Freestyle pilots want a small quadcopter that arrives built, flies from a live video picture, and survives daily knocks in parks and empty buildings. We sell it ready to bind, through specialist hobby shops. It is an open, unducted quadcopter of the 3.5-inch propeller class. The pilot adds a battery and, if wanted, an action camera.

Pilots do their own repairs. One damaged corner must be replaceable at the field with hand keys and no soldering. Full throttle comes in bursts of a few seconds between longer stretches at part throttle. It flies outdoors in dry weather, among dust and grass. The motors must stop when the pilot disarms or the radio link is lost.

It is a middle-priced product: cost matters, but after mass and toughness. We have a general workshop for metal, plastics, rubber, composites and printing, an electronics assembler, and the usual suppliers of hobby and standard parts.

| Item | Target or limit |
|---|---|
| Volume | 400 a year |
| Plan size, propellers turning | at most 240 mm wide, 210 mm long |
| Mass, without battery and action camera | 235 g |
| Battery | four cells, 14.8 V, up to 130 g, XT60 plug; carried at ten times its weight |
| Action camera | up to 120 g; foot with two 3 mm fingers, 15 mm across, M5 cross screw |
| Propellers | 3.5 inch, standard 5 mm bore, M5 shaft |
| Static thrust | at least 4 times take-off weight, battery and action camera aboard |
| Hard landing | 50 N on the tip of one corner, no lasting bend |
| Flight camera tilt | at least 0 to 30 degrees up, set by hand |

## Design

## What the targets turn into

At the target mass, take-off weight is (235 + 130 + 120) g, or 4.8 N. Four times that is 19 N, so each rotor must give nearly 5 N. I design each motor mount for 6 N. The battery presses on its deck with 0.13 kg × 10 g, about 13 N. The 50 N landing, not the 6 N of thrust, sizes the arms.

## Fitting four 89 mm discs round a camera

| Choice | Taken | Alternative | Why it loses |
|---|---|---|---|
| Rotor pattern | wide X, 127 × 92 mm between motors | square X, same 157 mm diagonal | blades reach within 10.9 mm of the centreline; the camera cage is 11.5 mm half wide |
| | | square X, 127 mm each way | 216 mm long, over the 210 limit |
| Arms | four loose arms | frame cut in one piece | saves screws and a plate, but one bent corner scraps the frame |
| Plates | aluminium 7075-T6 | carbon laminate | lighter by an estimated 16 g, but see below |
| Drive | propeller on the motor shaft | geared motor | the motor reaches the speed unaided; gears only add mass |

In the wide X, front and rear blade tips pass 92.0 − 89.0 = 3 mm apart. Play and stretch should leave an estimated 1.8 mm when running, still to be tested.

I take 7075 because the frame relies on 1 mm pocket floors, channel walls 1 mm high and press nuts that need metal to flow round them. The price is mass.

## A corner that bends alone

Each arm is 3 mm thick and lies between the 2.5 mm lower deck and a clamp plate, on two M3 screws. Screw clearance alone would let it swing nearly a degree. Channels in the clamp plate hold it within 0.2 degrees, which protects the tip gap.

A pocket under the arm widens toward the motor as the bending moment falls. The worst section is near its inner end: 50 N × 58 mm / 9.5 mm³ = 305 MPa, against about 500 MPa yield. Motor screw heads sit inside the pocket.

I estimate that the arm rings near 150 Hz, or 9,000 rpm. Hover is at about 36,000 × √(1.27 / 5.8) = 17,000 rpm, so hover stays well above it, but throttle cuts pass through it. That needs a test.

## Turning the propeller directly

All four rotors are alike except for hand. I build each motor round a bought wound stator, 22 mm across and 3.5 mm tall, of 3,550 rpm/V.

- **Need:** an estimated 5.8 N and 0.047 N m at 36,000 rpm.
- **Motor:** 2.7 mN m/A × 20 A = 0.054 N m peak and 0.030 N m lasting. Full throttle is therefore a burst rating. Hover needs about 0.047 × 1.27 / 5.8 = 0.010 N m.
- **Voltage:** 36,000 / 3,550 = 10.1 V of back-EMF, which leaves 4.7 V for losses and battery sag.
- **Bearings:** two 3 × 7 × 3 mm, with centres only 4.5 mm apart to keep the motor low. A screw and spacer under the lower one carry the thrust.
- **Structure:** 6 N is small beside the landing load.

## Two decks and a soft-held camera

Upright standoffs set the decks 20 mm apart. Speed and flight controllers stand between them on silicone grommets, and the stack screws end 2.5 mm below the top plate. The video unit lies behind, and the battery rides on top.

Two side plates, joined by three cross standoffs, guard the 19 mm camera. Bolting it straight to them would pass vibration into the picture, so it sits between two TPU inserts, each squeezed 0.15 mm. Their friction holds the tilt. A curved slot gives 0 to 35 degrees; any higher, and the lens meets the action camera mount. That mount has three TPU fingers and a captive M5 nut.

## Current, heat and wires

Twelve phase wires run along the arm tops through three-pole plugs, taped down about 10 mm below the blades. An 8-wire harness joins the boards. The camera's coaxial lead passes over the stack, and the two video antenna leads run down their holder's necks. A 470 µF capacitor stands at the root of the battery leads. There is no fuse; pulling the XT60 plug isolates the craft.

At full power the speed controller loses an estimated 8 W. It relies on short bursts and propeller wash, and would overheat if held there in still air. Before release its motor processors must therefore be set to cut the current back as the board heats, at a temperature still to be found on the thrust stand; the design doesn't have this limit yet. The pilot will lose thrust when it acts.

## Pieces, materials and processes

| Family | Material | Process | What it asks of the shape |
|---|---|---|---|
| Decks, arms, clamp and cage plates | 7075-T6 | routed, anodised | cutter reliefs in slots; pockets on one side |
| Standoffs | 6061-T6 | turned, tapped | one length for all seven |
| Motor bases, bells | 7075-T6 | turned, milled | seats and spigots within reach in one chucking |
| Rotor rings | mild steel S235 | turned from tube | plain bore |
| Shafts | 42CrMo4 | turned, hardened, ground | journal and bell seat ground together |
| Inserts, action camera mount, antenna holders | TPU | injection moulded | thick parts cored |
| Propellers | PC | injection moulded | walls near 1 mm |
| Battery pad | rubber | press moulded | open hollows below |
| Controllers | FR4 | machine placed | sockets at the edges |

At 400 a year, routing and turning need little tooling. The moulds are the main outlay. Printing would avoid those for the TPU pieces; I accept moulds for repeatable bores that grip by 0.2 mm.

Bought parts include the stators, magnets, bearings, camera, video unit, receiver, antennas, strap, connectors and fasteners.

## Building and mending it

1. Press the nuts into the lower deck, then fit the board stack, arms and clamp plate.
2. Fit the video unit, upright standoffs and antenna holders.
3. Close the cage round the camera, then fit the top plate and action camera mount.
4. Build the motors, screw them on, plug them in and tape the plugs.
5. Fit pad and strap, and the propellers last.

To change an arm, the pilot parts the tape and plug, removes two screws from below and slides it out; four more screws move the motor across. Arm screws must be no longer than M3 × 10, whose tips end 2 mm below the speed controller's board. Once the motors are on, the cage's lower rear screws and the lower camera screws need an angled key.

## Check against the brief

The model still lacks two changes needed before release: the 34 g saving and the speed controller's heat limit.

| Target | Verdict |
|---|---|
| 400 a year | processes suit it; cost and tooling not costed |
| 240 × 210 mm | met: 216 × 181 mm over the propellers; the antennas stay within that |
| 235 g | missed: estimated 269 g. Carbon plates alone would not close the gap. Before release, frame, motors and fasteners must shed 34 g between them and still stand the 50 N landing, or would the buyer accept 269 g for the metal frame? |
| Battery | plug and voltage met; top plate holds, at about 57 MPa under 13 N against about 500 MPa yield; strap's hold to be tested |
| Action camera | interface met: 3.2 mm gaps for the 3 mm fingers, room for 16 mm across, 5.3 mm bore for the M5 screw; hold at 120 g to be tested |
| Propeller fit | met: 5.05 mm bore on an M5 shaft |
| Thrust 4 times weight | to be tested: 4 × 5.8 N / 5.09 N = 4.6 at the estimated mass |
| 50 N on a tip | arm holds by calculation; deck and screwed joint to be tested, and the whole frame under repeated daily knocks |
| Tilt 0 to 30 degrees | met: 0 to 35 degrees |
| Corner repair | met: hand keys, no soldering |
| Bursts, dust and grass | speed controller still lacks its heat limit; to be tested, speed controller first, on a thrust stand |
| Stop on disarm or lost link | provided in the controllers; to be tested |

design.py (build123d, millimetres) builds the pieces and their assembly, and ends with product, the parts list, where each made piece names the folder of its shop programs. Its other words: bodies: what moves as one, the first standing still; joins: how the copies of a body hold; joints: a tree, each at 0 in the pose drawn; holds_by: the pair that keeps a setting, or hand, or load; stops: copies that meet at the end of a range; cables: drawn only; order: each copy with the way it comes from, and how far; show: about six seconds of the product at work; yearly: how many are made in a year; spec: the ratings, loads, sizes and flows of such a product; drives: what moves each axis; tools: tool points with their payload; balances: it walks, flies, swims or balances. Part 1 of 2:

FILE: design.py
"""3.5-inch FPV freestyle quadcopter without ducts. The nose points to -y, the craft's left to +x."""
import functools
import math

from build123d import *


ON_BASE = (Align.CENTER, Align.CENTER, Align.MIN)
CORNERS = [(1, 1), (-1, 1), (1, -1), (-1, -1)]
SIDES = (-1, 1)  # right, left
M2_CLEAR, M3_CLEAR, M5_CLEAR, PRESS_NUT_HOLE, M2_SINK = 2.2, 3.2, 5.3, 4.2, 4.6

PLATE = "aluminium 7075-T6"

# ---- Frame: heights
BUTTON_HEAD = 1.65  # ISO 7380 M3; the craft stands on these heads
CLAMP_T, ARM_T, DECK_T, TOP_T = 2, 3, 2.5, 2
CAGE_T = 1.5
STANDOFF_D, STANDOFF_L, STANDOFF_THREAD, STANDOFF_THREAD_L, STANDOFF_BEVEL = 5, 20, 3, 7, 0.3
CLAMP_Z = BUTTON_HEAD
ARM_Z = CLAMP_Z + CLAMP_T
DECK_Z = ARM_Z + ARM_T
FLOOR_Z = DECK_Z + DECK_T
TOP_Z = FLOOR_Z + STANDOFF_L
ROOF_Z = TOP_Z + TOP_T

# ---- Arms
ARM_ANGLE, MOTOR_R = 36, 78.3  # a wide X with a diagonal of 156.6
ARM_W, PAD_R, TIP_OUT, TIP_R, NECK_R = 9.2, 10.2, 15.7, 3.8, 8
ROOT_W, ROOT_FROM, ROOT_TO, ROOT_TAPER, ROOT_APEX = 10, 3.5, 25, 31, 0.5
CHANNEL_H, CHANNEL_PLAY, CHANNEL_WALL, CLAMP_R = 1, 0.05, 1.2, 24  # the roots lie in channels of the clamp plate, which keep each within 0.2 degrees
ARM_SCREW_R, ROOT_SLOT, CLAMP_SLOT, CLAMP_BORE, DECK_BORE = (7.5, 20.5), (7, 4), (7, 6), 7, 5.5
POCKET_FROM, POCKET_END_R, POCKET_RIM, ARM_FLOOR = 36, 1.6, 1.2, 1  # the pocket under arm and pad widens as the bending moment falls
MOTOR_PCD, SHAFT_HOLE = 12, 5  # four M2 on a 12 mm circle
STACK_PITCH, VIDEO_PITCH = 20, 25.5  # the 20 x 20 and 25.5 x 25.5 board patterns, M2

# ---- Decks: half outlines as (x, y, corner radius)
TAIL_Y, REAR_POST, FRONT_POST = 67.3, (10, 63), (6.5, -28)
CAGE_HALF = STANDOFF_L / 2
TAB_Y, TAB_W, TAB_PLAY, RELIEF_R, SLOT_RELIEF_R = -36, 10.2, 0.06, 0.8, 0.6
TAB_ROOM = 0.4  # half above the tab and half below it, so that the top plate seats on its posts whatever their length's scatter
NECK_HALF = CAGE_HALF + 0.04  # wider than the cross bars, so that their screws pinch the deck between the cage plates
DECK_EDGE = [(13, TAIL_Y, 3), (15.3, 19.5, 3), (22.3, 15.5, 4.5), (21.5, 6.5, 4.5), (12.5, 0, 4), (21.5, -6.5, 4.5),
             (22.3, -15.5, 4.5), (12.5, -21, 5), (NECK_HALF, -26, 4), (NECK_HALF, -44, 1)]
DECK_WINDOWS = [[(4.5, 63.3, 2), (9.5, 56, 3), (10.3, 17.5, 4), (4, 9.5, 3)], [(4, -9.5, 3), (10, -17, 2.5), (5, -24, 2.5)],
                [(6.5, -32, 2), (6.5, -41.5, 2)]]  # under video unit, stack and camera
TOP_FRONT_Y = -35.2
TOP_EDGE = [(13.3, TAIL_Y, 2.5), (15.6, 15, 60), (15.6, TOP_FRONT_Y, 1.5)]
TIE_SLOT, TIE_SLOT_AT = (5.6, 1.7), (2.8, 60.3)
TOP_WINDOWS = [[(10.2, 44, 3), (11.5, 13.5, 3)], [(11.7, 10.5, 3), (11.7, -17.5, 3)], [(2.8, -24, 2), (2.8, -32.5, 2)]]  # under pad and mount
BAY, BAY_Y, BAY_DEPTH = (19.6, 15.6, 2.2), 48.5, 1  # the receiver's bay in the top plate's underside, open to the rear window
VIDEO_Y, VIDEO_EAR_R = 40.3, 2.4

# ---- Camera cage, as (y, z)
CAGE_TOP, CAGE_REAR, CAGE_NOSE = (-54.5, 35.3), (-37.4, 12), (-66.8, 8.6)
CAGE_STEP_Y, CAGE_HEEL_Y, CAGE_BACK_Y, CAGE_BOTTOM_Z, CAGE_RIM = -26, -21.3, -28, 4.2, 3.9
CAGE_BROW, CAGE_CHIN, CAGE_WAIST = (-66, 28.4), (-70.8, 10), (-26.2, 20.5)
WINDOW, WINDOW_R, EAR_R, EAR_BASE, EAR_TIP_R = (-54.5, 19.8), 7.6, 11.6, 2, 0.6
INSERT_LIP, CAMERA_SQUEEZE = 0.6, 0.15  # each insert's lip is so much thicker than its gap, and keeps the tilt by friction
CAMERA_W, CAMERA_FRONT, CAMERA_BACK, CAMERA_HOLES = 19, 4, 8, 6  # 19 mm micro camera, two M2 a side
LENS_D, LENS_L, AXIS_DROP = 14, 13.2, -CAMERA_HOLES / 2  # the optical axis lies midway between the side screws
PIVOT, TILT, TILT_MOST = (-51.8, 23.1), 20, 35  # any higher, and the lens meets the action camera mount
EYE_AT, EYE = (-58.5, 20.2), (4, 1)

# ---- Action camera mount: three fingers for the usual two-finger foot and its M5 screw
HINGE, FINGER_R, FINGER_T, FINGER_GAP, FINGER_HALF = (-41.6, 45.3), 7.7, 3, 3.2, 8.3
MOUNT_REAR_Y, MOUNT_T, BARREL_R, BOSS_X, BOSS_R = -22.5, 3.5, 4.15, 10.4, 6.2
NUT_FLATS, NUT_L = 8, 4  # DIN 934 M5
HEAD_SEAT, MOUNT_ROUND = (6.2, 0.8), 0.8
MOUNT_CORE, MOUNT_CORE_AT = (5.4, 12.5, 4), (3.7, -43)
GRIP = 0.2  # every bore and pocket of the soft pieces is so much smaller than what it holds

# ---- Antenna holders
SLEEVE_D, LOWER_SLEEVE_L, UPPER_SLEEVE_L = 8.6, 12.5, 7.7  # together 0.2 longer than the posts: the top plate squeezes them
TAIL_H, TAIL_ROUND = 7, 1.5
TAIL_CORE, TAIL_CORE_TOP, LEAD_SLIT = [(4, 65, 1.5), (9.3, 69.5, 1.5), (9.3, 74.3, 1.5)], 4.7, 2
T_AT, T_HALF, T_HUB_D, CLIP_R, CLIP_HALF = (79, 9.8), 73, 5.6, 4.7, 11.5
FORK, FORK_RISE, FORK_SPLAY = (1.2, 69.6, 25.4), 41, 41
NECK_D, CUP_FROM, CUP_L, CUP_D, CUP_FLOOR = 6.6, 11.3, 12.6, 14.6, 2
STUBBY_D, STUBBY_L, COAX_WAY, COAX_EXIT = 11.4, 15.8, 4, (7.5, 4.6)  # a U.FL plug on its lead needs 3.8

# ---- Motor, 2203.5 outrunner with 12 teeth and 14 magnets; heights from the arm's top
FOOT_D, FOOT_H, BASE_HUB_D, SHOULDER_D, COLUMN_D = 4.4, 3.2, 10.6, 9.8, 9
BEARING_BORE, BEARING_D, BEARING_W, BEARING_SEAT, BEARING_LAND = 3, 7, 3, 6.99, 6.2  # 683 bearings in N7 seats
STATOR_D, STATOR_H, STATOR_Z, TEETH, TOOTH_W, YOKE_D, SHOE_T, SHOE_ARC = 22, 3.5, 5.9, 12, 1.5, 12, 0.7, 24
COLUMN_TOP = STATOR_Z + STATOR_H
BEARING_Z = (1.9, COLUMN_TOP - BEARING_W)
COIL_FROM, COIL_STEP, COIL_LAYERS = 6.2, 1.3, [(3.1, 5.4), (3.8, 6), (4.5, 6.3)]  # width and height, from the inside
LEAD_R, LEAD_Z, PHASE_D = 8.9, 2.6, 1.6
BELL_D, RING_Z, RING_H = 27.2, 5.3, 5.4
RING_WALL = 1.1  # carries the magnets' flux below the steel's knee
RING_BORE = BELL_D - 2 * RING_WALL
POLES, MAGNET_W, MAGNET_H, AIR_GAP, GLUE = 14, 4.4, 4, 0.2, 0.02
RING_TOP = RING_Z + RING_H
MAGNET_TOP = STATOR_Z + (STATOR_H + MAGNET_H) / 2
SPIGOT_L, SPIGOT_D, SPIGOT_BORE, PRESS = 2.2, RING_BORE - 2 * GLUE, 23.6, 0.03
NOTCH_W = MAGNET_W + 2 * GLUE  # the spigot is castellated: each magnet is glued into a notch, against its floor
BELL_UNDER, RIM_Z, RIM_BEVEL, CONE_Z, SEAT_D, SEAT_Z = 11.2, 12.1, 0.7, 13.6, 12, 14.2
SPOKE_OFFSET, SPOKE_W, SPOKE_HUB_D, WINDOW_CORNER = 3.9, 1.2, 12.4, 1.1
BELL_BORE, COLLAR_D, COLLAR_Z, STEP_D = 5.5, 6.6, 10.3, 4
PROP_THREAD, PROP_PITCH, THREAD_Z, SHAFT_TOP, SHAFT_HOLLOW = 5, 0.8, 19, 26.6, (2.5, 15)
END_PLAY, END_THREAD, END_THREAD_L, END_DRILL_L = 0.05, 2, 4.4, 6
SPACER_D, SPACER_T, LEAD_IN = 4.2, 0.5, 0.2

# ---- Propeller, 89 mm with 2.7 inches of pitch; front and rear tips pass 3 mm apart
HUB_D, HUB_H, HUB_WALL, HUB_DRAFT, POCKET_ARC = 13.4, 6, 1.3, 1, 96
HUB_BORE, HUB_SEAT = 5.05, 3  # the standard 5 mm bore, +0.1/0, at mid tolerance: it slips over the M5 thread and, without draft for so far, centres the propeller on the shaft's plain part
GATE_R, GATE = 6.25, (1.8, 0.7)  # the gate lies on the hub's rim, over a blade's root and outside the nut's flange
BLADES, BLADE_CAMBER = 3, 0.04
# The mould fills a wall of 1, so they keep it up to a short wedge at the trailing edge
BLADE_LEAST, BLADE_TAIL, BLADE_EDGE = 0.9, 0.8, 0.3
AEROFOIL = [(0.03, 0.47), (0.12, 0.83), (0.3, 1), (0.55, 0.82), (0.8, 0.44), (1, 0)]  # share of the chord, share of the thickness; the nose is NACA four-digit
BLADE = [  # radius; leading edge y, z; trailing edge y, z; thickness
    (4.5, 3.1, 4.2, -3.5, 1.7, 2), (8, 3.9, 4.6, -5, 1.2, 1.7), (12, 4.4, 5.1, -6.1, 0.7, 1.4), (16, 4.7, 5.4, -6.5, 0.6, 1.25),
    (21, 4.8, 5.4, -5.9, 1.1, 1.15), (26, 4.7, 5.2, -5, 1.6, 1.1), (31, 4.3, 4.8, -4.2, 1.9, 1.05), (35, 3.8, 4.4, -3.5, 2.1, 1),
    (39, 2.9, 3.8, -3, 2.1, 1), (42, 1.7, 3.2, -2.8, 2.1, 1), (44.4, -0.2, 2.5, -2.8, 2, 1)]
ROTORS = [  # name, side, end, spin seen from above (1: against the clock), angle of the first blade
    ("front right", -1, -1, 1, 91), ("rear right", -1, 1, -1, 151), ("rear left", 1, 1, 1, -92), ("front left", 1, -1, -1, 90)]

# ---- Three-pole motor plugs on the arms, by their distance from the middle
PLUG_FROM, PLUG_TO, PLUG_W, PLUG_H, PLUG_PITCH = 29, 53, 10.4, 5.4, 2.8
PLUG_RIBS, RIB_L, RIB_RISE = (35, 45.5), 1.6, 0.5  # the grip ribs of plug and socket show through the tape
TAPE_FROM, TAPE_TO, TAPE_T = 32, 51.5, 0.2
SHRINK_FROM, SHRINK_L, SHRINK_T, SHRINK_GRIP = 60, 8, 0.3, 0.1

# ---- Board stack
BOARD_T, BOARD_HOLE, BOARD_CORNER = 1.6, 4, 2
GROMMET_D, GROMMET_LONG, GROMMET_SHORT, PRESS_NUT_H = 5.6, 4.5, 1.2, 1.5
M2_NUT_H, STACK_SCREW_L = 1.6, 20
GROMMET_H = GROMMET_LONG + BOARD_T + GROMMET_SHORT
ESC_Z = FLOOR_Z + GROMMET_LONG
FC_Z = ESC_Z + GROMMET_H
ESC_HALF, FC_HALF = (19, 15.7), (14, 15.2)
TAB_OUT, TAB_HALF = 24, 8.4  # the battery tab
BATTERY_PAD, BATTERY_HOLE, LEAD_D = (-20.6, 3.9), 3.2, 4.2
PHASE_PADS, PHASE_PAD_Y, PHASE_HOLE = (2.3, 6.9, 11.5), 14.1, 1.2
CAP_D, CAP_L, CAP_X, CAP_LIFT, CAP_PITCH, CAP_LEG, CAP_PAD, CAP_HOLE = 10, 16.5, -28.3, 2.2, 5, 0.6, (-22.4, 6.9), 0.9
USB_PEG, USB_PEG_HOLE = (6.5, 2.89), 0.65  # the USB-C socket's pegs, from the board's edge
SH_DEPTH, SH_H, SH_WALL, SH_OUT = 4.25, 2.9, 0.5, 1.6  # JST SH sockets and plugs, 1 mm pitch
ESC_MOUTH, FC_MOUTH, VIDEO_MOUTH, RECEIVER_MOUTH = 18.4, 13.5, -12.8, 14.6  # where the sockets open, at the boards' edges

# ---- Video unit, receiver, battery pad, strap, plug
VIDEO_W, VIDEO_WAIST, VIDEO_FOOT, SINK_LOW, VIDEO_BOARD, SINK_HIGH, EAR_H = 33, 22, 1.5, 3.8, 1.2, 3.5, 1.8
FINS, FIN_PITCH, FIN_GAP, FIN_DEPTH, VIDEO_SCREW = 12, 1.7, 0.9, 1.2, 15
SERVICE_SOCKET_Y, LAMP_NOTCH, LAMP_NOTCH_Y = 2, (2, 0.9), -6
POWER_SOCKET_X, CAMERA_LEAD_AT = -5.5, (4.8, -13.5)  # at the video unit's front
FLAT_PLUG, FLAT_SOCKET = (8, 3.6, 1.8), (6.4, 1.6, 0.9)  # at both ends of the camera's lead
VIDEO_BOARD_Z = VIDEO_FOOT + SINK_LOW
VIDEO_UPPER_Z = VIDEO_BOARD_Z + VIDEO_BOARD
VIDEO_TOP = FLOOR_Z + VIDEO_UPPER_Z + SINK_HIGH
COAX_PLUG_AT, COAX_PLUG_D, COAX_PLUG_H, COAX_SOCKET = (8, 14.8), 2.6, 2.2, (2, 1.2)  # U.FL
RECEIVER, RECEIVER_Y, RECEIVER_COAX_X, FOAM_T = (18, 11, 3.6), 49, -6, 1  # hangs under the top plate, 6 mm clear of the video unit's fins
PAD_EDGE, PAD_T, PAD_ROUND = [(12.4, 51, 2.5), (14.3, 10, 60), (14.3, -19.5, 3)], 3, 1.2
PAD_SKIN = 1  # the pad is hollow over the top plate's windows
STRAP_T, WIRE_D, BUCKLE, BUCKLE_AT, BUCKLE_LEAN = 1.6, 2, (18.5, 13.5), (22.5, 23.5, 32), (9, 10)
STRAP = [  # slack, with no battery: front and rear edge, from the buckle under the top plate, over the top, through the buckle and back
    ((21.5, 16.4, 29.2), (21.5, 31.2, 31.3)), ((16, 17.5, 28.2), (16, 32.5, 28.2)), ((6, 17.5, 28.3), (6, 32.5, 28.3)),
    ((-4, 17.5, 28.3), (-4, 32.5, 28.3)), ((-13.5, 17.5, 28.2), (-13, 32.5, 28.2)), ((-17.5, 17.5, 30.5), (-16.5, 32.5, 30.5)),
    ((-19.3, 16.5, 36), (-17.3, 31.5, 37)), ((-20.3, 14, 43.5), (-17, 29, 45)), ((-16.5, 11.5, 49.7), (-13, 26, 53)),
    ((-8.3, 9.8, 54.7), (-5.7, 23.5, 61.3)), ((1, 8.7, 57.5), (4, 21.5, 66.3)), ((11, 9, 56.8), (14.5, 21.5, 66.3)),
    ((17.5, 10.7, 51), (20, 24, 58.5)), ((19.7, 13.3, 43), (20.5, 27.7, 48)), ((23.7, 15, 38), (23.7, 29.7, 40.5)),
    ((29.5, 14, 38.5), (29.5, 28.5, 42)), ((33.5, 11.5, 45.5), (34, 25, 51.5)), ((24.5, 9, 54), (27, 22, 63)),
    ((12.5, 7.8, 58.6), (15.5, 20.3, 68)), ((0.7, 7.7, 59.1), (3.7, 20.5, 67.9)), ((-9, 9, 56.3), (-6.4, 22.7, 62.9)),
    ((-12.6, 11.5, 55.1), (-10.6, 21.8, 59.6)), ((-14.2, 15, 55.1), (-13.5, 19, 56.7))]
XT60, SHEATH_L, XT60_PITCH, GRIP_RIB = (15.5, 8, 16), 9, 7.2, (10, 0.8, 0.3)
XT60_AT, XT60_WAY, XT60_ACROSS = (3, 21, 46), (0.61, 0.54, 0.59), (0.76, -0.63, -0.22)


# ---------------------------------------------------------------- sketches and places
def polar(r, angle):
    return r * math.cos(math.radians(angle)), r * math.sin(math.radians(angle))


def four(x, y):
    return [(i * x, j * y) for i, j in CORNERS]


def two(x, y):
    return [(side * x, y) for side in SIDES]


def rounded(corners):
    """A polygon through (x, y, corner radius)."""
    with BuildSketch(mode=Mode.PRIVATE) as sketch:
        with BuildLine():
            Polyline(*[c[:2] for c in corners], close=True)
        make_face()
        for x, y, r in corners:
            if r:
                fillet(sketch.vertices().sort_by_distance((x, y, 0))[0], r)
    face = sketch.sketch.face()
    return face if face.normal_at().Z > 0 else -face


def symmetric(half):
    return rounded(half + [(-x, y, r) for x, y, r in reversed(half) if x])


def window_outline(grow=0.0):
    """The round window with three ears."""
    ear_from = math.sqrt(WINDOW_R ** 2 - EAR_BASE ** 2) - 0.2
    ear = rounded([(ear_from, -EAR_BASE, 0), (EAR_R, 0, EAR_TIP_R), (ear_from, EAR_BASE, 0)])
    with BuildSketch(mode=Mode.PRIVATE) as sketch:
        Circle(WINDOW_R)
        with PolarLocations(0, 3, 90):
            add(ear)
        if grow:
            offset(amount=grow, kind=Kind.INTERSECTION)
    return Pos(*WINDOW) * sketch.sketch.face()


def turned(profile):
    """A half section through (radius, z), to be revolved about z."""
    return Plane.XZ * rounded([(r, z, 0) for r, z in profile])


def sector(inner, outer, arc):
    with BuildSketch(mode=Mode.PRIVATE) as sketch:
        Circle(outer)
        Circle(inner, mode=Mode.SUBTRACT)
        Polygon((0, 0), polar(2 * outer, -arc / 2), polar(2 * outer, arc / 2), align=None, mode=Mode.INTERSECT)
    return sketch.sketch.face()


ARM_SCREWS = [p for r in ARM_SCREW_R for p in four(*polar(r, ARM_ANGLE))]
STACK_SCREWS = four(STACK_PITCH / 2, STACK_PITCH / 2)
VIDEO_HOLES = four(VIDEO_PITCH / 2, VIDEO_PITCH / 2)
VIDEO_SCREWS = [(x, y + VIDEO_Y) for x, y in VIDEO_HOLES]
POSTS = two(*REAR_POST) + two(*FRONT_POST)
CROSS_BARS = [CAGE_REAR, CAGE_NOSE, CAGE_TOP]
MOTOR_FEET = [polar(MOTOR_PCD / 2, 45 + 90 * k) for k in range(4)]
CAMERA_SOCKET = Pos(0, CAMERA_BACK, 0) * Rot(-90, 0, 0)
VIDEO_SOCKETS = [Pos(-VIDEO_W / 2, SERVICE_SOCKET_Y, VIDEO_UPPER_Z) * Rot(0, 0, 180),  # for a USB lead, and empty in flight
                 Pos(POWER_SOCKET_X, -VIDEO_W / 2, VIDEO_UPPER_Z) * Rot(0, 0, -90)]


# ---------------------------------------------------------------- frame plates
ROOT_SLOT_R = sum(ARM_SCREW_R) / 2
ARM_ANGLES = (ARM_ANGLE, 180 - ARM_ANGLE, 180 + ARM_ANGLE, -ARM_ANGLE)


def motor_pad(inset=0.0):
    """The round pad under the motor, drawn out to the arm's tip."""
    lean = math.degrees(math.acos((PAD_R - TIP_R) / TIP_OUT))
    (px, py), (tx, ty) = polar(PAD_R - inset, lean), polar(TIP_R - inset, lean)
    with BuildSketch(mode=Mode.PRIVATE) as pad:
        Circle(PAD_R - inset)
        Polygon((px, -py), (TIP_OUT + tx, -ty), (TIP_OUT + tx, ty), (px, py), align=None)
        with Locations((TIP_OUT, 0)):
            Circle(TIP_R - inset)
    return Pos(MOTOR_R, 0) * pad.sketch.face()


def arm_pocket():
    """A channel that widens from the arm's middle into the room under the motor, and ends short of the tip's hole."""
    half, neck, end = ARM_W / 2 - POCKET_RIM, MOTOR_R - PAD_R, MOTOR_R + TIP_OUT - M3_CLEAR / 2 - POCKET_RIM
    channel = rounded([(POCKET_FROM, -POCKET_END_R - 0.1, POCKET_END_R), (neck, -half, 0), (MOTOR_R, -half, 0),
                       (MOTOR_R, half, 0), (neck, half, 0), (POCKET_FROM, POCKET_END_R + 0.1, POCKET_END_R)])
    room = motor_pad(POCKET_RIM)
    with BuildSketch(mode=Mode.PRIVATE) as pocket:
        add([channel, room])
        fillet(pocket.vertices().filter_by_position(Axis.X, neck + 0.1, MOTOR_R), 3)
        Rectangle(2 * end, 2 * PAD_R, mode=Mode.INTERSECT)
        fillet(pocket.vertices().group_by(Axis.X)[-1], POCKET_END_R)
    return pocket.sketch.face()


def make_arm():
    """One arm serves all four corners. With its two screws out, it slides out of its channel."""
    slope, root, half = math.tan(math.radians(ARM_ANGLE)), ROOT_W / 2, ARM_W / 2
    flank = [(ROOT_FROM, (ROOT_FROM - ROOT_APEX) * slope, 1), (ROOT_APEX + root / slope, root, 1), (ROOT_TO, root, 12), (ROOT_TAPER, half, 12), (MOTOR_R, half, 0)]
    beam = rounded(flank + [(x, -y, r) for x, y, r in reversed(flank)])
    pad, pocket = motor_pad(), arm_pocket()
    with BuildPart() as arm:
        with BuildSketch() as outline:
            add([beam, pad])
            fillet(outline.vertices().filter_by_position(Axis.X, MOTOR_R - PAD_R, MOTOR_R - 1), NECK_R)
            with Locations((ROOT_SLOT_R, 0)):
                SlotOverall(*ROOT_SLOT, mode=Mode.SUBTRACT)
        extrude(amount=ARM_T)
        extrude(pocket, ARM_T - ARM_FLOOR, dir=(0, 0, 1), mode=Mode.SUBTRACT)
        with Locations(*[(r, 0) for r in ARM_SCREW_R], (MOTOR_R + TIP_OUT, 0)):
            Hole(M3_CLEAR / 2)
        with Locations((MOTOR_R, 0)):
            Hole(SHAFT_HOLE / 2)
            with Locations(*MOTOR_FEET):
                Hole(M2_CLEAR / 2)
    return arm.part


def make_deck():
    edge, windows = symmetric(DECK_EDGE), [symmetric(half) for half in DECK_WINDOWS]
    with BuildPart() as deck:
        with BuildSketch() as outline:
            add(edge)
            with Locations((0, TAB_Y)):
                RectangleRounded(STANDOFF_L + 2 * CAGE_T, TAB_W, 0.3)
                with Locations(*four(NECK_HALF, TAB_W / 2 + RELIEF_R)):  # cutter reliefs at the tabs' roots
                    Circle(RELIEF_R, mode=Mode.SUBTRACT)
            with Locations(*VIDEO_SCREWS):
                Circle(VIDEO_EAR_R)
            fillet([v for v in outline.vertices() if any(abs(math.dist((v.X, v.Y), p) - VIDEO_EAR_R) < 0.01 and abs(v.Y - p[1]) > 0.01 for p in VIDEO_SCREWS)], 3)
            add(windows, mode=Mode.SUBTRACT)
        extrude(amount=DECK_T)
        with Locations(*POSTS):
            Hole(M3_CLEAR / 2)
        Hole(DECK_BORE / 2)
        with Locations(*ARM_SCREWS):
            Hole(PRESS_NUT_HOLE / 2)
        with Locations(*VIDEO_SCREWS):
            Hole(M2_CLEAR / 2)
        with Locations(*[Plane((x, y, 0), z_dir=(0, 0, -1)) for x, y in STACK_SCREWS]):  # the stack screws' heads lie flush, clear of the arms
            CounterSinkHole(M2_CLEAR / 2, M2_SINK / 2, counter_sink_angle=90)
    return deck.part


def make_clamp_plate():
    # aligns the four arm roots, and clamps them against the deck from below
    half, (cos, sin) = (ROOT_W + CHANNEL_PLAY) / 2 + CHANNEL_WALL, polar(1, ARM_ANGLE)
    quarter = [(0, half / cos, 4), *[(CLAMP_R * cos + side * half * sin, CLAMP_R * sin - side * half * cos, 1) for side in SIDES]]
    edge = symmetric([*quarter, (half / sin, 0, 4.5), *[(x, -y, r) for x, y, r in reversed(quarter)]])
    with BuildPart() as plate:
        with BuildSketch():
            add(edge)
            for angle in ARM_ANGLES:
                with Locations(polar(ROOT_SLOT_R, angle)):
                    SlotOverall(*CLAMP_SLOT, rotation=angle, mode=Mode.SUBTRACT)
        extrude(amount=CLAMP_T + CHANNEL_H)
        with BuildSketch(Plane.XY.offset(CLAMP_T)):
            for side in SIDES:
                Rectangle(3 * CLAMP_R, ROOT_W + CHANNEL_PLAY, rotation=side * ARM_ANGLE)
        extrude(amount=CHANNEL_H, mode=Mode.SUBTRACT)
        Hole(CLAMP_BORE / 2)
        with Locations(*ARM_SCREWS):
            Hole(M3_CLEAR / 2)
    return plate.part


def make_top_plate():
    edge, windows, slot_w = symmetric(TOP_EDGE), [symmetric(half) for half in TOP_WINDOWS], CAGE_T + 0.2
    with BuildPart() as plate:
        with BuildSketch():
            add(edge)
            with Locations(*two(CAGE_HALF + CAGE_T / 2, TOP_FRONT_Y)):  # open slots, whose ends stop the cage plates' steps
                SlotCenterToCenter(2 * (CAGE_STEP_Y - TOP_FRONT_Y) - 0.6, slot_w, rotation=90, mode=Mode.SUBTRACT)
            with Locations(*two(*TIE_SLOT_AT)):
                SlotOverall(*TIE_SLOT, rotation=90, mode=Mode.SUBTRACT)
            add(windows, mode=Mode.SUBTRACT)
        extrude(amount=TOP_T)
        with BuildSketch():
            with Locations((0, BAY_Y)):
                RectangleRounded(*BAY)
        extrude(amount=BAY_DEPTH, mode=Mode.SUBTRACT)
        with Locations(*POSTS):
            Hole(M3_CLEAR / 2)
    return plate.part


def make_cage_plate():
    """Lies flat, with the craft's y and z as its x and y."""
    crown = (CAGE_TOP[0] - 1.5, CAGE_TOP[1] + CAGE_RIM + 1.2)
    toe, heel, knee = (CAGE_CHIN[0] + 0.8, CAGE_BOTTOM_Z + 0.6), (CAGE_BACK_Y, CAGE_BOTTOM_Z), (CAGE_BACK_Y, CAGE_REAR[1])
    ledge, step = (CAGE_HEEL_Y, TOP_Z), (CAGE_STEP_Y, TOP_Z)
    window = window_outline()
    with BuildPart() as plate:
        with BuildSketch() as outline:
            with BuildLine():
                Polyline((CAGE_HEEL_Y, TOP_Z - 2), ledge, step, (CAGE_STEP_Y, ROOF_Z), (TOP_FRONT_Y, ROOF_Z), crown)
                ThreePointArc(crown, CAGE_BROW, toe)
                Polyline(toe, heel, knee)
                ThreePointArc(knee, CAGE_WAIST, (CAGE_HEEL_Y, TOP_Z - 2))
            make_face()
            for corner, radius in ((crown, 5), (toe, CAGE_RIM), (heel, 2), ((TOP_FRONT_Y, ROOF_Z), 2), (knee, 10)):
                fillet(outline.vertices().sort_by_distance(corner)[0], radius)
            with Locations((CAGE_STEP_Y + RELIEF_R, TOP_Z)):  # a cutter relief at the step's foot
                Circle(RELIEF_R, mode=Mode.SUBTRACT)
            add(window, mode=Mode.SUBTRACT)
            with Locations((TAB_Y, DECK_Z + DECK_T / 2)):
                Rectangle(TAB_W + TAB_PLAY, DECK_T + TAB_ROOM, mode=Mode.SUBTRACT)
                with Locations(*four((TAB_W + TAB_PLAY) / 2 - SLOT_RELIEF_R, (DECK_T + TAB_ROOM) / 2)):  # cutter reliefs
                    Circle(SLOT_RELIEF_R, mode=Mode.SUBTRACT)
        extrude(amount=CAGE_T, dir=(0, 0, 1))
        with Locations(*CROSS_BARS):
            Hole(M3_CLEAR / 2)
    return plate.part


def make_standoff():
    """Knurled, and tapped M3 at both ends. The knurl's crests rise about 0.1; the soft holders stretch over them."""
    with BuildPart() as standoff:
        Cylinder(STANDOFF_D / 2, STANDOFF_L, align=ON_BASE)
        chamfer(standoff.edges().filter_by(GeomType.CIRCLE), STANDOFF_BEVEL)
        Hole(2.5 / 2)
        with Locations(-Plane.XY, Plane.XY.offset(STANDOFF_L)):
            Hole(STANDOFF_THREAD / 2, STANDOFF_THREAD_L)
    return standoff.part


def make_camera_insert_right():
    """Lies like the cage plate, its outer face at z = 0; the lip is squeezed between the plate and the camera."""
    free = 1  # the slot's play alone lets the camera turn a degree each way
    with BuildPart() as insert:
        extrude(window_outline(GRIP / 2), CAGE_T, dir=(0, 0, 1))
        extrude(Pos(0, 0, CAGE_T) * window_outline(INSERT_LIP), CAGE_HALF - CAMERA_W / 2 + CAMERA_SQUEEZE, dir=(0, 0, 1))
        with BuildSketch():
            with Locations(PIVOT):
                Circle(M2_CLEAR / 2)
            with BuildLine(mode=Mode.PRIVATE) as sweep_of_screw:  # the lower screw's slot sets the tilt
                CenterArc(PIVOT, CAMERA_HOLES, -90 - free, 2 * free - TILT_MOST)
            SlotArc(sweep_of_screw.wire(), M2_CLEAR)
            with Locations(EYE_AT):
                SlotOverall(*EYE, rotation=-5)
        extrude(amount=2 * CAGE_T, dir=(0, 0, 1), mode=Mode.SUBTRACT)
    return insert.part


def make_camera_insert_left():
    right = make_camera_insert_right()
    with BuildPart() as insert:
        add(right)
        mirror(about=Plane.XY, mode=Mode.REPLACE)
    return insert.part


def make_action_mount():
    """Screwed to the top plate, it grips the cage's top bar and so holds the cage without play."""
    (hy, hz), (by, bz) = HINGE, CAGE_TOP
    deck_z, brow_z = ROOF_Z + MOUNT_T, bz + BARREL_R
    side_view = rounded([(MOUNT_REAR_Y, ROOF_Z, 0), (MOUNT_REAR_Y, deck_z, 0), (hy + FINGER_R, deck_z, 6), (hy - FINGER_R, brow_z, 6), (by, brow_z, 0), (by, ROOF_Z, 0)])
    with BuildPart() as base:
        with BuildSketch(Plane.YZ):
            add(side_view)
            with Locations(CAGE_TOP):
                Circle(BARREL_R)
        extrude(amount=CAGE_HALF, both=True)
        fillet(base.edges().filter_by(Axis.Z).group_by(Axis.Y)[-1], 3.5)
        fillet([e for e in base.edges() if e.center().Z > deck_z - 0.1 and (abs(e.center().X) > 1 or e.center().Y > MOUNT_REAR_Y - 0.1)], MOUNT_ROUND)
    with BuildPart() as mount:
        with BuildSketch(Plane.YZ):  # the fingers, as one block that flares into the base
            with BuildLine():
                ThreePointArc((hy + FINGER_R, hz), (hy, hz + FINGER_R), (hy - FINGER_R, hz))
                Line((hy - FINGER_R, hz), (hy - FINGER_R, brow_z + 2))
                RadiusArc((hy - FINGER_R, brow_z + 2), (hy - FINGER_R - 2, brow_z), 2)
                Polyline((hy - FINGER_R - 2, brow_z), (hy - FINGER_R - 2, ROOF_Z + 1), (hy + FINGER_R + 1.5, ROOF_Z + 1), (hy + FINGER_R + 1.5, deck_z))
                RadiusArc((hy + FINGER_R + 1.5, deck_z), (hy + FINGER_R, deck_z + 1.5), 1.5)
                Line((hy + FINGER_R, deck_z + 1.5), (hy + FINGER_R, hz))
            make_face()
        extrude(amount=FINGER_HALF, both=True)
        add(base.part)
        with Locations(Plane((-FINGER_HALF, hy, hz), z_dir=(-1, 0, 0))):  # the nut's boss
            Cone(FINGER_R - 0.1, BOSS_R, BOSS_X - FINGER_HALF, align=ON_BASE)
        fillet(mount.faces().sort_by(Axis.X)[0].edges(), 1.5)
        with BuildSketch(*[Plane.YZ.offset(side * (FINGER_T + FINGER_GAP) / 2) for side in SIDES]):
            with Locations(HINGE):
                Circle(FINGER_R + 0.3)
            with Locations((hy, brow_z + FINGER_R + 0.2)):
                Rectangle(3 * FINGER_R, 2 * FINGER_R)
        extrude(amount=FINGER_GAP / 2, both=True, mode=Mode.SUBTRACT)
        with BuildSketch(Plane.YZ):
            with Locations(HINGE):
                Circle(M5_CLEAR / 2)
            with Locations(CAGE_TOP):
                Circle((STANDOFF_D - GRIP) / 2)
        extrude(amount=STANDOFF_L, both=True, mode=Mode.SUBTRACT)
        with BuildSketch(Plane.YZ.offset(-BOSS_X)):  # the hexagon keeps the nut from turning; its floor is pressed against the camera's foot
            with Locations(HINGE):
                RegularPolygon((NUT_FLATS - GRIP) / 2, 6, major_radius=False, rotation=90)
        extrude(amount=NUT_L, mode=Mode.SUBTRACT)
        with Locations(*[(x, y, deck_z) for x, y in two(*FRONT_POST)]):
            CounterBoreHole(M3_CLEAR / 2, HEAD_SEAT[0] / 2, HEAD_SEAT[1], MOUNT_T)
        with BuildSketch(Plane.XY.offset(ROOF_Z)):
            with Locations(*two(*MOUNT_CORE_AT)):
                RectangleRounded(*MOUNT_CORE[:2], 1.5)
        extrude(amount=MOUNT_CORE[2], taper=1, mode=Mode.SUBTRACT)
    return mount.part


def make_tail_holder():
    """Is pushed down the rear posts and grips the receiver's T antenna; z = 0 is the deck's top."""
    y, z = T_AT[0], T_AT[1] - FLOOR_Z
    with BuildPart() as holder:
        with BuildSketch(Plane.YZ) as web:
            with BuildLine():
                Polyline((y, z + CLIP_R), (TAIL_Y, TAIL_H), (REAR_POST[1], TAIL_H), (REAR_POST[1], 0), (TAIL_Y + 1, 0), (y - CLIP_R / 2, z - CLIP_R))
                Line((y - CLIP_R / 2, z - CLIP_R), (y, z - CLIP_R))
                ThreePointArc((y, z - CLIP_R), (y + CLIP_R, z), (y, z + CLIP_R))
            make_face()
            for corner in ((y, z + CLIP_R), (TAIL_Y, TAIL_H), (y - CLIP_R / 2, z - CLIP_R)):
                fillet(web.vertices().sort_by_distance(corner)[0], 4)
        extrude(amount=CLIP_HALF, both=True)
        fillet([e for e in holder.edges() if abs(e.center().X) > 1 and e.center().Y > REAR_POST[1] + 0.1 and abs(e.center().Z) > 0.01], TAIL_ROUND)
        with Locations(*two(*REAR_POST)):
            Cylinder(SLEEVE_D / 2, LOWER_SLEEVE_L, align=ON_BASE)
            Hole((STANDOFF_D - GRIP) / 2)
        with Locations((0, y, z)):
            Cylinder((T_HUB_D - GRIP) / 2, 3 * CLIP_HALF, rotation=(0, 90, 0), mode=Mode.SUBTRACT)
        with BuildSketch(Plane.XY.offset(z)):  # the coaxial lead slides in along this slit
            with Locations((CLIP_HALF, y)):
                SlotOverall(2 * CLIP_HALF + LEAD_SLIT, LEAD_SLIT)
        extrude(amount=2 * CLIP_R, mode=Mode.SUBTRACT)
        extrude(Pos(0, 0, -CLIP_R) * symmetric(TAIL_CORE), CLIP_R + TAIL_CORE_TOP, mode=Mode.SUBTRACT)
    return holder.part


def cup_plane(side, along=0.0):
    """On a video antenna's axis, so far from the fork."""
    flat, rise = polar(1, FORK_RISE)
    aft, out = polar(flat, FORK_SPLAY)
    way = Vector(side * out, aft, rise)
    return Plane(Vector(side * FORK[0], *FORK[1:]) + way * along, z_dir=way)


UPPER_SLEEVE_Z = FLOOR_Z + LOWER_SLEEVE_L - GRIP / 2


def make_antenna_holder():
    """Drawn at its height on the craft. Each antenna's lead and plug pass down its neck and out at the front."""
    neck, cup, rim, bore, floor = NECK_D / 2, CUP_D / 2, CUP_FROM + CUP_L, (STUBBY_D - GRIP) / 2, CUP_FROM + CUP_FLOOR
    stem = Plane.XZ * rounded([(0, 0, 0), (neck, 0, 0), (neck, CUP_FROM - 2, 2.5), (cup, CUP_FROM + 0.5, 2.5), (cup, rim, 0.5), (0, rim, 0)])
    hollow = turned([(0, -1), (COAX_WAY / 2, -1), (COAX_WAY / 2, floor - 1), (COAX_WAY / 2 + 1, floor), (bore, floor), (bore, rim - 0.5), (bore + 0.6, rim + 0.1), (0, rim + 0.1)])
    bridge = symmetric([(*REAR_POST, 0), (REAR_POST[0], TAIL_Y - 0.5, 0), (4, FORK[1] + 3, 3)])
    with BuildPart() as holder:
        extrude(Pos(0, 0, UPPER_SLEEVE_Z) * bridge, UPPER_SLEEVE_L, dir=(0, 0, 1))
        with Locations(*[(x, y, UPPER_SLEEVE_Z) for x, y in two(*REAR_POST)]):
            Cylinder(SLEEVE_D / 2, UPPER_SLEEVE_L, align=ON_BASE)
            Hole((STANDOFF_D - GRIP) / 2, 2 * UPPER_SLEEVE_L)
        for side in SIDES:
            at = cup_plane(side)
            revolve(at * stem, Axis(at.origin, at.z_dir))
        for side in SIDES:
            at = cup_plane(side)
            revolve(at * hollow, Axis(at.origin, at.z_dir), mode=Mode.SUBTRACT)
        with BuildSketch(Plane.XZ.offset(-FORK[1] - 1)):  # both leads leave forward
            with Locations((0, FORK[2])):
                SlotOverall(*COAX_EXIT)
        extrude(amount=FORK[1] - REAR_POST[1] + 1, mode=Mode.SUBTRACT)
    return holder.part


# ---------------------------------------------------------------- motor: z = 0 is the arm's top, the leads leave toward -x
def make_motor_base():
    seat, land, low = BEARING_SEAT / 2, BEARING_LAND / 2, BEARING_Z[0] + BEARING_W
    column = COLUMN_D / 2 - GLUE
    with BuildPart() as base:
        with BuildSketch() as feet:
            Circle(BASE_HUB_D / 2)
            with PolarLocations(0, 2, 45, 180):
                SlotCenterToCenter(MOTOR_PCD, FOOT_D)
            fillet([v for v in feet.vertices() if abs(Vector(v).length - BASE_HUB_D / 2) < 0.01 and abs(v.Y) > 0.01], 1.6)
        extrude(amount=FOOT_H)
        revolve(turned([(0, FOOT_H), (SHOULDER_D / 2, FOOT_H), (SHOULDER_D / 2, STATOR_Z), (column, STATOR_Z), (column, COLUMN_TOP - LEAD_IN),
                        (column - LEAD_IN, COLUMN_TOP), (0, COLUMN_TOP)]), Axis.Z)
        revolve(turned([(0, 0), (seat + LEAD_IN, 0), (seat, LEAD_IN), (seat, low), (land, low), (land, BEARING_Z[1]), (seat, BEARING_Z[1]),
                        (seat, COLUMN_TOP - LEAD_IN), (seat + LEAD_IN, COLUMN_TOP), (0, COLUMN_TOP)]), Axis.Z, mode=Mode.SUBTRACT)
        with Locations(*MOTOR_FEET):
            Hole(2 / 2)
    return base.part


def make_stator_core():
    # a stack of silicon steel laminations, drawn as one
    shoe = sector(STATOR_D / 2 - SHOE_T, STATOR_D / 2, SHOE_ARC)
    with BuildPart() as core:
        with BuildSketch(Plane.XY.offset(STATOR_Z)):
            Circle(YOKE_D / 2)
            with PolarLocations(0, TEETH):
                add(shoe)
                Rectangle(STATOR_D / 2 - SHOE_T / 2, TOOTH_W, align=(Align.MIN, Align.CENTER))
            Circle(COLUMN_D / 2, mode=Mode.SUBTRACT)
        extrude(amount=STATOR_H)
    return core.part


def make_winding():
    """Twelve coils, the links between them and the three phase ends."""
    middle = STATOR_Z + STATOR_H / 2
    with BuildPart() as coil:
        for k, (wide, high) in enumerate(COIL_LAYERS):
            with BuildSketch(Plane((COIL_FROM + k * COIL_STEP, 0, middle), (0, 1, 0), (1, 0, 0))):
                RectangleRounded(wide, high, wide / 3)
                Rectangle(TOOTH_W, STATOR_H, mode=Mode.SUBTRACT)
            extrude(amount=COIL_STEP)
    with BuildPart() as winding:
        with PolarLocations(0, TEETH):
            add(coil.part)
        with BuildSketch(Plane.XY.offset(STATOR_Z - 0.8)):
            Circle(COIL_FROM + 0.5)
            Circle(COIL_FROM - 0.7, mode=Mode.SUBTRACT)
        extrude(amount=0.7)
        with Locations(*[(-LEAD_R, k * PHASE_D, LEAD_Z - PHASE_D / 2) for k in (-1, 0, 1)]):
            Cylinder(0.55, STATOR_Z - LEAD_Z + 0.5, align=ON_BASE)
    return winding.part


def make_bearing_ring(bore, outside):
    # balls and shields are left out
    with BuildPart() as ring:
        Cylinder(outside / 2, BEARING_W, align=ON_BASE)
        Hole(bore / 2)
    return ring.part


def make_rotor_ring():
    with BuildPart() as ring:
        with Locations((0, 0, RING_Z)):
            Cylinder(BELL_D / 2, RING_H, align=ON_BASE)
        Hole(RING_BORE / 2)
    return ring.part


def make_magnet():
    with BuildPart() as magnet:
        with BuildSketch(Plane.XY.offset(MAGNET_TOP)):
            Circle(RING_BORE / 2 - GLUE)
            Circle(STATOR_D / 2 + AIR_GAP, mode=Mode.SUBTRACT)
            Rectangle(BELL_D, MAGNET_W, align=(Align.MIN, Align.CENTER), mode=Mode.INTERSECT)
        extrude(amount=-MAGNET_H)
    return magnet.part


def bell_windows():
    """Three wide and three narrow windows between three pairs of parallel spokes."""
    with BuildSketch(mode=Mode.PRIVATE) as windows:
        Circle(SPIGOT_BORE / 2 - 0.1)
        Circle(SPOKE_HUB_D / 2, mode=Mode.SUBTRACT)
        with PolarLocations(0, 3):
            with Locations((0, SPOKE_OFFSET), (0, -SPOKE_OFFSET)):
                Rectangle(BELL_D, SPOKE_W, align=(Align.MIN, Align.CENTER), mode=Mode.SUBTRACT)
        fillet([v for v in windows.vertices() if abs(v.Y) > 0.01], WINDOW_CORNER)
    return windows.sketch


def make_bell():
    # each rotor is balanced with epoxy putty between its magnets, which isn't drawn
    rim, spigot, low = BELL_D / 2, SPIGOT_D / 2, RING_TOP - SPIGOT_L
    with BuildPart() as bell:
        revolve(turned([(BELL_BORE / 2, BELL_UNDER), (SPIGOT_BORE / 2, BELL_UNDER), (SPIGOT_BORE / 2, low), (spigot - LEAD_IN, low), (spigot, low + LEAD_IN),
                        (spigot, RING_TOP), (rim, RING_TOP), (rim, RIM_Z - RIM_BEVEL), (rim - RIM_BEVEL, RIM_Z), (SEAT_D / 2, CONE_Z),
                        (SEAT_D / 2, SEAT_Z), (BELL_BORE / 2, SEAT_Z)]), Axis.Z)
        extrude(bell_windows(), SHAFT_TOP, dir=(0, 0, 1), mode=Mode.SUBTRACT)
        with BuildSketch(Plane.XY.offset(MAGNET_TOP)):
            with PolarLocations(spigot, POLES):
                Rectangle(3, NOTCH_W)
        extrude(amount=-SPIGOT_L, mode=Mode.SUBTRACT)
    return bell.part


SHAFT_END = BEARING_Z[0] - END_PLAY
SHAFT_PROFILE = [  # radius, z; from the lower end
    (BEARING_BORE / 2 - 0.1, SHAFT_END), (BEARING_BORE / 2, SHAFT_END + 0.1), (BEARING_BORE / 2, COLUMN_TOP), (STEP_D / 2, COLUMN_TOP), (STEP_D / 2, COLLAR_Z),
    (COLLAR_D / 2, COLLAR_Z), (COLLAR_D / 2, BELL_UNDER), ((BELL_BORE + PRESS) / 2, BELL_UNDER), ((BELL_BORE + PRESS) / 2, SEAT_Z - 0.5),
    (PROP_THREAD / 2, SEAT_Z - 0.1), (PROP_THREAD / 2, SHAFT_TOP - 0.5), (PROP_THREAD / 2 - 0.5, SHAFT_TOP)]


def make_shaft():
    hollow, deep = SHAFT_HOLLOW
    with BuildPart() as shaft:
        revolve(turned([(0, SHAFT_END), *SHAFT_PROFILE, (0, SHAFT_TOP)]), Axis.Z)
        with Locations((0, 0, SHAFT_TOP)):
            Hole(hollow / 2, deep)
        with Locations((0, 0, SHAFT_END)):
            Cylinder(END_THREAD / 2, END_THREAD_L, align=ON_BASE, mode=Mode.SUBTRACT)
            Cylinder(1.6 / 2, END_DRILL_L, align=ON_BASE, mode=Mode.SUBTRACT)
    return shaft.part


def make_shaft_spacer():
    with BuildPart() as spacer:
        Cylinder(SPACER_D / 2, SPACER_T, align=ON_BASE)
        Hole(2.1 / 2)
    return spacer.part


# ---------------------------------------------------------------- propellers
def mean_line(row, share):
    """The point of a blade section's mean line at this share of its chord."""
    r, ly, lz, ty, tz, _ = row
    return Vector(r, ly + (ty - ly) * share, lz + (tz - lz) * share + 4 * BLADE_CAMBER * (ly - ty) * share * (1 - share))


def blade_section(row):
    """A round nose; the rear runs out in a short wedge to a thin trailing edge."""
    thick, body = row[5], 1 - BLADE_TAIL / (row[1] - row[3])
    heights = [(x, thick * share if x <= 0.3 else BLADE_LEAST + (thick - BLADE_LEAST) * share) for x, share in AEROFOIL]
    back, face = ([mean_line(row, x * body) + Vector(0, 0, side * h / 2) for x, h in heights] for side in (1, -1))
    steps, edge = [math.sqrt(x) for x, _ in AEROFOIL], Vector(0, 0, BLADE_EDGE / 2)
    skin = Edge.make_spline([*reversed(back), mean_line(row, 0), *face], parameters=[*(-s for s in reversed(steps)), 0, *steps])
    return Face(Wire([skin, *Wire.make_polygon([face[-1], mean_line(row, 1) - edge, mean_line(row, 1) + edge, back[-1]], close=False).edges()]))


@functools.cache
def make_propeller_ccw():
    lean, bore = HUB_H / 2 * math.tan(math.radians(HUB_DRAFT)), HUB_BORE / 2
    hub = turned([(bore, 0.3), (bore + 0.3, 0), (HUB_D / 2 - lean, 0), (HUB_D / 2, HUB_H / 2), (HUB_D / 2 - lean, HUB_H), (bore + lean, HUB_H), (bore, HUB_SEAT)])
    pocket = sector(bore + HUB_WALL, HUB_D / 2 - HUB_WALL, POCKET_ARC)
    with BuildPart() as blade:
        loft([blade_section(row) for row in BLADE])
    with BuildPart() as propeller:
        revolve(hub, Axis.Z)
        with PolarLocations(0, BLADES):
            add(blade.part)
        with BuildSketch():  # the hub is cored from below
            with PolarLocations(0, BLADES, 180 / BLADES):
                add(pocket)
        extrude(amount=HUB_H - HUB_WALL, taper=HUB_DRAFT, mode=Mode.SUBTRACT)
    return propeller.part


def make_propeller_cw():
    other_hand = make_propeller_ccw()
    with BuildPart() as propeller:
        add(other_hand)
        mirror(about=Plane.XZ, mode=Mode.REPLACE)
    return propeller.part

# ---------------------------------------------------------------- boards and battery pad
def make_speed_controller():
    (x, y), r = ESC_HALF, BOARD_CORNER
    edge = rounded([(x, y, r), (-x, y, r), (-x, TAB_HALF, 1), (-TAB_OUT, TAB_HALF, 1), (-TAB_OUT, -TAB_HALF, 1), (-x, -TAB_HALF, 1), (-x, -y, r), (x, -y, r)])
    with BuildPart() as board:
        extrude(edge, BOARD_T, dir=(0, 0, 1))
        with Locations(*STACK_SCREWS):
            Hole(BOARD_HOLE / 2)
        with Locations(*[p for pad in PHASE_PADS for p in four(pad, PHASE_PAD_Y)]):
            Hole(PHASE_HOLE / 2)
        for (px, py), d in ((BATTERY_PAD, BATTERY_HOLE), (CAP_PAD, CAP_HOLE)):
            with Locations((px, py), (px, -py)):
                Hole(d / 2)
    return board.part


def make_flight_controller():
    with BuildPart() as board:
        with BuildSketch():
            RectangleRounded(2 * FC_HALF[0], 2 * FC_HALF[1], BOARD_CORNER)
        extrude(amount=BOARD_T)
        with Locations(*STACK_SCREWS):
            Hole(BOARD_HOLE / 2)
        with Locations(*[(FC_HALF[0] - USB_PEG[0], side * USB_PEG[1]) for side in SIDES]):
            Hole(USB_PEG_HOLE / 2)
    return board.part


def make_battery_pad():
    with BuildPart() as pad:
        extrude(symmetric(PAD_EDGE), PAD_T, dir=(0, 0, 1))
        fillet(pad.faces().sort_by(Axis.Z)[-1].edges(), PAD_ROUND)
        extrude([symmetric(half) for half in TOP_WINDOWS[:2]], PAD_T - PAD_SKIN, dir=(0, 0, 1), mode=Mode.SUBTRACT)
    return pad.part


# ---------------------------------------------------------------- bought parts
def make_screw(d, length, head_d, head_h, key):
    tip = 0.12 * d
    head = [(head_d / 2, 0.15 * head_h, 0), (0.4 * head_d, 0.68 * head_h, 0.4 * d), (0.62 * key, head_h, 0)]
    section = Plane.XZ * rounded([(0, -length, 0), (d / 2 - tip, -length, 0), (d / 2, tip - length, 0), (d / 2, 0, 0), (head_d / 2, 0, 0), *head, (0, head_h, 0)])
    with BuildPart() as screw:
        revolve(section, Axis.Z)
        with BuildSketch(Plane.XY.offset(head_h)):
            RegularPolygon(key / 2, 6, major_radius=False)
        extrude(amount=-0.6 * head_h, mode=Mode.SUBTRACT)
    return screw.part


def make_button_m3(length):
    return make_screw(3, length, 5.7, BUTTON_HEAD, 2)


def make_button_m2(length):
    return make_screw(2, length, 3.5, 1.3, 1.3)


def make_countersunk_m2(length):
    """ISO 10642; z = 0 is the head's top."""
    with BuildPart() as screw:
        revolve(turned([(0, -length), (0.8, -length), (1, 0.2 - length), (1, -1.24), (2.24, 0), (0, 0)]), Axis.Z)
        with BuildSketch():
            RegularPolygon(1.3 / 2, 6, major_radius=False)
        extrude(amount=-0.8, mode=Mode.SUBTRACT)
    return screw.part


def make_press_nut():
    with BuildPart() as nut:
        revolve(turned([(1.5, -0.9), (PRESS_NUT_HOLE / 2, -0.9), (PRESS_NUT_HOLE / 2, 0), (3.15, 0), (3.15, PRESS_NUT_H), (1.5, PRESS_NUT_H)]), Axis.Z)
    return nut.part


def make_nut(d, flats, high):
    with BuildPart() as nut:
        with BuildSketch():
            RegularPolygon(flats / 2, 6, major_radius=False)
        extrude(amount=high)
        revolve(turned([(0, 0), (flats / 2 - 0.1, 0), (0.6 * flats, 0.07 * flats), (0.6 * flats, high - 0.07 * flats), (flats / 2 - 0.1, high), (0, high)]), Axis.Z, mode=Mode.INTERSECT)
        Hole(d / 2)
    return nut.part


def make_propeller_nut():
    with BuildPart() as nut:
        with BuildSketch():
            RegularPolygon(8 / 2, 6, major_radius=False)
        extrude(amount=4.8)
        revolve(turned([(0, 0), (4.7, 0), (4.7, 4.3), (3.9, 4.8), (0, 4.8)]), Axis.Z, mode=Mode.INTERSECT)
        revolve(Plane.XZ * rounded([(0, 0, 0), (5.5, 0, 0), (5.5, 0.8, 0.4), (3.85, 1.6, 0), (3.85, 6.5, 0.9), (0, 6.5, 0)]), Axis.Z)
        with Locations((0, 0, 6.5)):  # the crown is rolled over the nylon ring
            CounterBoreHole(PROP_THREAD / 2, 2.9, 0.4, 6.5)
    return nut.part


def make_grommet(under):
    out, neck, top = GROMMET_D / 2, BOARD_HOLE / 2, under + BOARD_T
    with BuildPart() as grommet:
        revolve(Plane.XZ * rounded([(1, 0, 0), (out, 0, 0.5), (out, under, 0), (neck, under, 0), (neck, top, 0), (out, top, 0),
                                    (out, top + GROMMET_SHORT, 0.5), (1, top + GROMMET_SHORT, 0)]), Axis.Z)
    return grommet.part


def make_camera():
    """The origin is on the upper screws' axis; it looks along -y. Its four threads are brass inserts."""
    lens, front, ring, ring_l = LENS_D / 2, CAMERA_FRONT, 6.6, 1.6
    at = Plane((0, 0, AXIS_DROP), z_dir=(0, -1, 0))
    barrel = turned([(0, front), (5.8, front), (5.8, front + 0.8), (ring, front + 0.8), (ring, front + 0.8 + ring_l), (5.8, front + 0.8 + ring_l), (5.8, LENS_L - 4.6),
                     (lens, LENS_L - 3.8), (lens, LENS_L - 0.4), (lens - 0.4, LENS_L), (4.2, LENS_L), (3.8, LENS_L - 1.2), (0, LENS_L - 1.2)])
    with BuildPart() as camera:
        with BuildSketch(at.offset(-CAMERA_BACK)):
            RectangleRounded(CAMERA_W, CAMERA_W, 2)
        extrude(amount=CAMERA_BACK + front)
        chamfer(camera.faces().sort_by(Axis.Y)[-1].edges(), 1)
        revolve(at * barrel, Axis(at.origin, at.z_dir))
        with BuildSketch(at.offset(front + 0.8)):  # the knurl of the lens's lock ring
            with PolarLocations(ring, 30):
                Rectangle(0.5, 0.5, rotation=45)
        extrude(amount=ring_l, mode=Mode.SUBTRACT)
        with Locations(*[Plane((side * CAMERA_W / 2, 0, -z), z_dir=(side, 0, 0)) for side in SIDES for z in (0, CAMERA_HOLES)]):
            Hole(2 / 2, 3.5)
        with Locations(CAMERA_SOCKET):
            Box(*FLAT_SOCKET, align=ON_BASE)
    return camera.part


def make_lens():
    with BuildPart() as lens:
        revolve(Plane.XZ * rounded([(0, 0, 0), (3.6, 0, 0), (3.6, 0.7, 0), (2.8, 0.7, 0), (2.5, 0.4, 0), (1.1, 1, 3), (0, 1, 0)]), Axis.Z)
    return lens.part


def make_flat_plug():
    with BuildPart() as plug:
        Box(*FLAT_PLUG, align=ON_BASE)
        chamfer(plug.faces().sort_by(Axis.Z)[-1].edges(), 0.4)
        Box(FLAT_SOCKET[0] - PRESS, FLAT_SOCKET[1] - PRESS, FLAT_SOCKET[2], align=ON_BASE, mode=Mode.SUBTRACT)
    return plug.part


def heat_sink(z, high, way):
    """One half of the video unit's finned case, from the board's face up (1) or down (-1)."""
    with BuildPart(mode=Mode.PRIVATE) as sink:
        with BuildSketch(Plane.XY.offset(z)):
            Rectangle(VIDEO_W, VIDEO_WAIST)
            Rectangle(VIDEO_WAIST, VIDEO_W)
        extrude(amount=way * high)
        chamfer([e for e in sink.edges().filter_by(Axis.Y) if abs(e.center().X) > VIDEO_W / 2 - 0.1 and abs(e.center().Z - z) > 1], FIN_DEPTH - 0.2)
        with BuildSketch(Plane.XY.offset(z + way * high)):
            with GridLocations(1, FIN_PITCH, 1, FINS):
                Rectangle(VIDEO_W, FIN_GAP)
        extrude(amount=-way * FIN_DEPTH, mode=Mode.SUBTRACT)
        with BuildSketch(Plane.XY.offset(z)):
            RectangleRounded(VIDEO_W, VIDEO_W, 1.5)
        extrude(amount=way * EAR_H)
        with Locations(*[Plane((x, y, z + way * (EAR_H + 1)), z_dir=(0, 0, way)) for x, y in four(VIDEO_SCREW, VIDEO_SCREW)]):  # the case screws' heads
            Cylinder(1.1, 1, align=(Align.CENTER, Align.CENTER, Align.MAX))
            for turn in (0, 90):
                Box(1.4, 0.35, 1, rotation=(0, 0, turn), mode=Mode.SUBTRACT)
    return sink.part


def make_video_lower():
    half = heat_sink(VIDEO_BOARD_Z, SINK_LOW, -1)
    with BuildPart() as lower:
        add(half)
        with Locations(*VIDEO_HOLES):
            Cylinder(2, VIDEO_BOARD_Z, align=ON_BASE)
            Hole(M2_CLEAR / 2)
    return lower.part


def make_video_upper():
    half = heat_sink(VIDEO_UPPER_Z, SINK_HIGH, 1)
    with BuildPart() as upper:
        add(half)
        with Locations(*[(x, y, VIDEO_UPPER_Z) for x, y in VIDEO_HOLES]):
            Cylinder(2, SINK_HIGH, align=ON_BASE)
            Hole(M2_CLEAR / 2)
        with Locations(*[(x, y, VIDEO_UPPER_Z + SINK_HIGH) for x, y in two(*COAX_PLUG_AT)]):
            Cylinder(COAX_SOCKET[0] / 2, COAX_SOCKET[1], align=ON_BASE)
        with Locations((*CAMERA_LEAD_AT, VIDEO_UPPER_Z + SINK_HIGH)):
            Box(*FLAT_SOCKET, align=ON_BASE)
        with Locations(*VIDEO_SOCKETS):
            Box(SH_DEPTH, 4 + 2, SINK_HIGH, align=(Align.MAX, Align.CENTER, Align.MIN), mode=Mode.SUBTRACT)
        with Locations((-VIDEO_W / 2, LAMP_NOTCH_Y, VIDEO_UPPER_Z)):  # the status lamp shines through here
            Box(3, *LAMP_NOTCH, align=ON_BASE, mode=Mode.SUBTRACT)
    return upper.part


def make_video_board():
    with BuildPart() as board:
        with BuildSketch(Plane.XY.offset(VIDEO_BOARD_Z)):
            RectangleRounded(VIDEO_W, VIDEO_W, 1.5)
        extrude(amount=VIDEO_BOARD)
        with Locations(*VIDEO_HOLES):
            Hole(M2_CLEAR / 2)
    return board.part


def make_coax_plug():
    with BuildPart() as plug:
        Cylinder(COAX_PLUG_D / 2, COAX_PLUG_H, align=ON_BASE)
        Cylinder((COAX_SOCKET[0] - PRESS) / 2, COAX_SOCKET[1], align=ON_BASE, mode=Mode.SUBTRACT)
    return plug.part


def make_video_antenna():
    with BuildPart() as antenna:
        Cylinder(STUBBY_D / 2, STUBBY_L, align=ON_BASE)
        fillet(antenna.edges().sort_by(Axis.Z)[-1], 1.6)
    return antenna.part


def make_t_antenna():
    hub = T_HUB_D / 2
    half = [(hub, CLIP_HALF + 1), (hub - 0.8, CLIP_HALF + 6), (1.2, CLIP_HALF + 6), (1, CLIP_HALF + 9), (1, T_HALF - 8), (1.8, T_HALF - 6.5), (1.8, T_HALF - 0.8), (1, T_HALF), (0, T_HALF)]
    with BuildPart() as antenna:
        revolve(turned([(r, -z) for r, z in reversed(half)] + half), Axis.Z)
    return antenna.part


def make_receiver():
    with BuildPart() as receiver:
        Box(*RECEIVER, align=ON_BASE)
        fillet(receiver.edges().filter_by(Axis.X), 1)
        with Locations((RECEIVER_COAX_X, 0, RECEIVER[2])):
            Cylinder(COAX_SOCKET[0] / 2, COAX_SOCKET[1], align=ON_BASE)
    return receiver.part


def make_foam_tape():
    with BuildPart() as tape:
        Box(RECEIVER[0] - 2, RECEIVER[1] - 2, FOAM_T, align=ON_BASE)
    return tape.part


def make_socket(pins):
    """JST SH, side entry: the mouth at x = 0 faces +x."""
    with BuildPart() as socket:
        Box(SH_DEPTH, pins + 2, SH_H, align=(Align.MAX, Align.CENTER, Align.MIN))
        with Locations((0, 0, SH_H / 2)):
            Box(2 * (SH_DEPTH - 1), pins + 2 - 2 * SH_WALL, SH_H - 2 * SH_WALL, mode=Mode.SUBTRACT)
    return socket.part


def make_plug(pins):
    with BuildPart() as plug:
        with Locations((0, 0, SH_H / 2)):
            Box(SH_DEPTH - 1, pins + 2 - 2 * SH_WALL + PRESS, SH_H - 2 * SH_WALL + PRESS, align=(Align.MAX, Align.CENTER, Align.CENTER))
            Box(SH_OUT, pins + 2, SH_H - 0.2, align=(Align.MIN, Align.CENTER, Align.CENTER))
    return plug.part


def plug_section(grow):
    return Plane.YZ * Pos(0, (PLUG_H + grow) / 2) * RectangleRounded(PLUG_W + grow, PLUG_H + grow, 1.8, mode=Mode.PRIVATE).face()
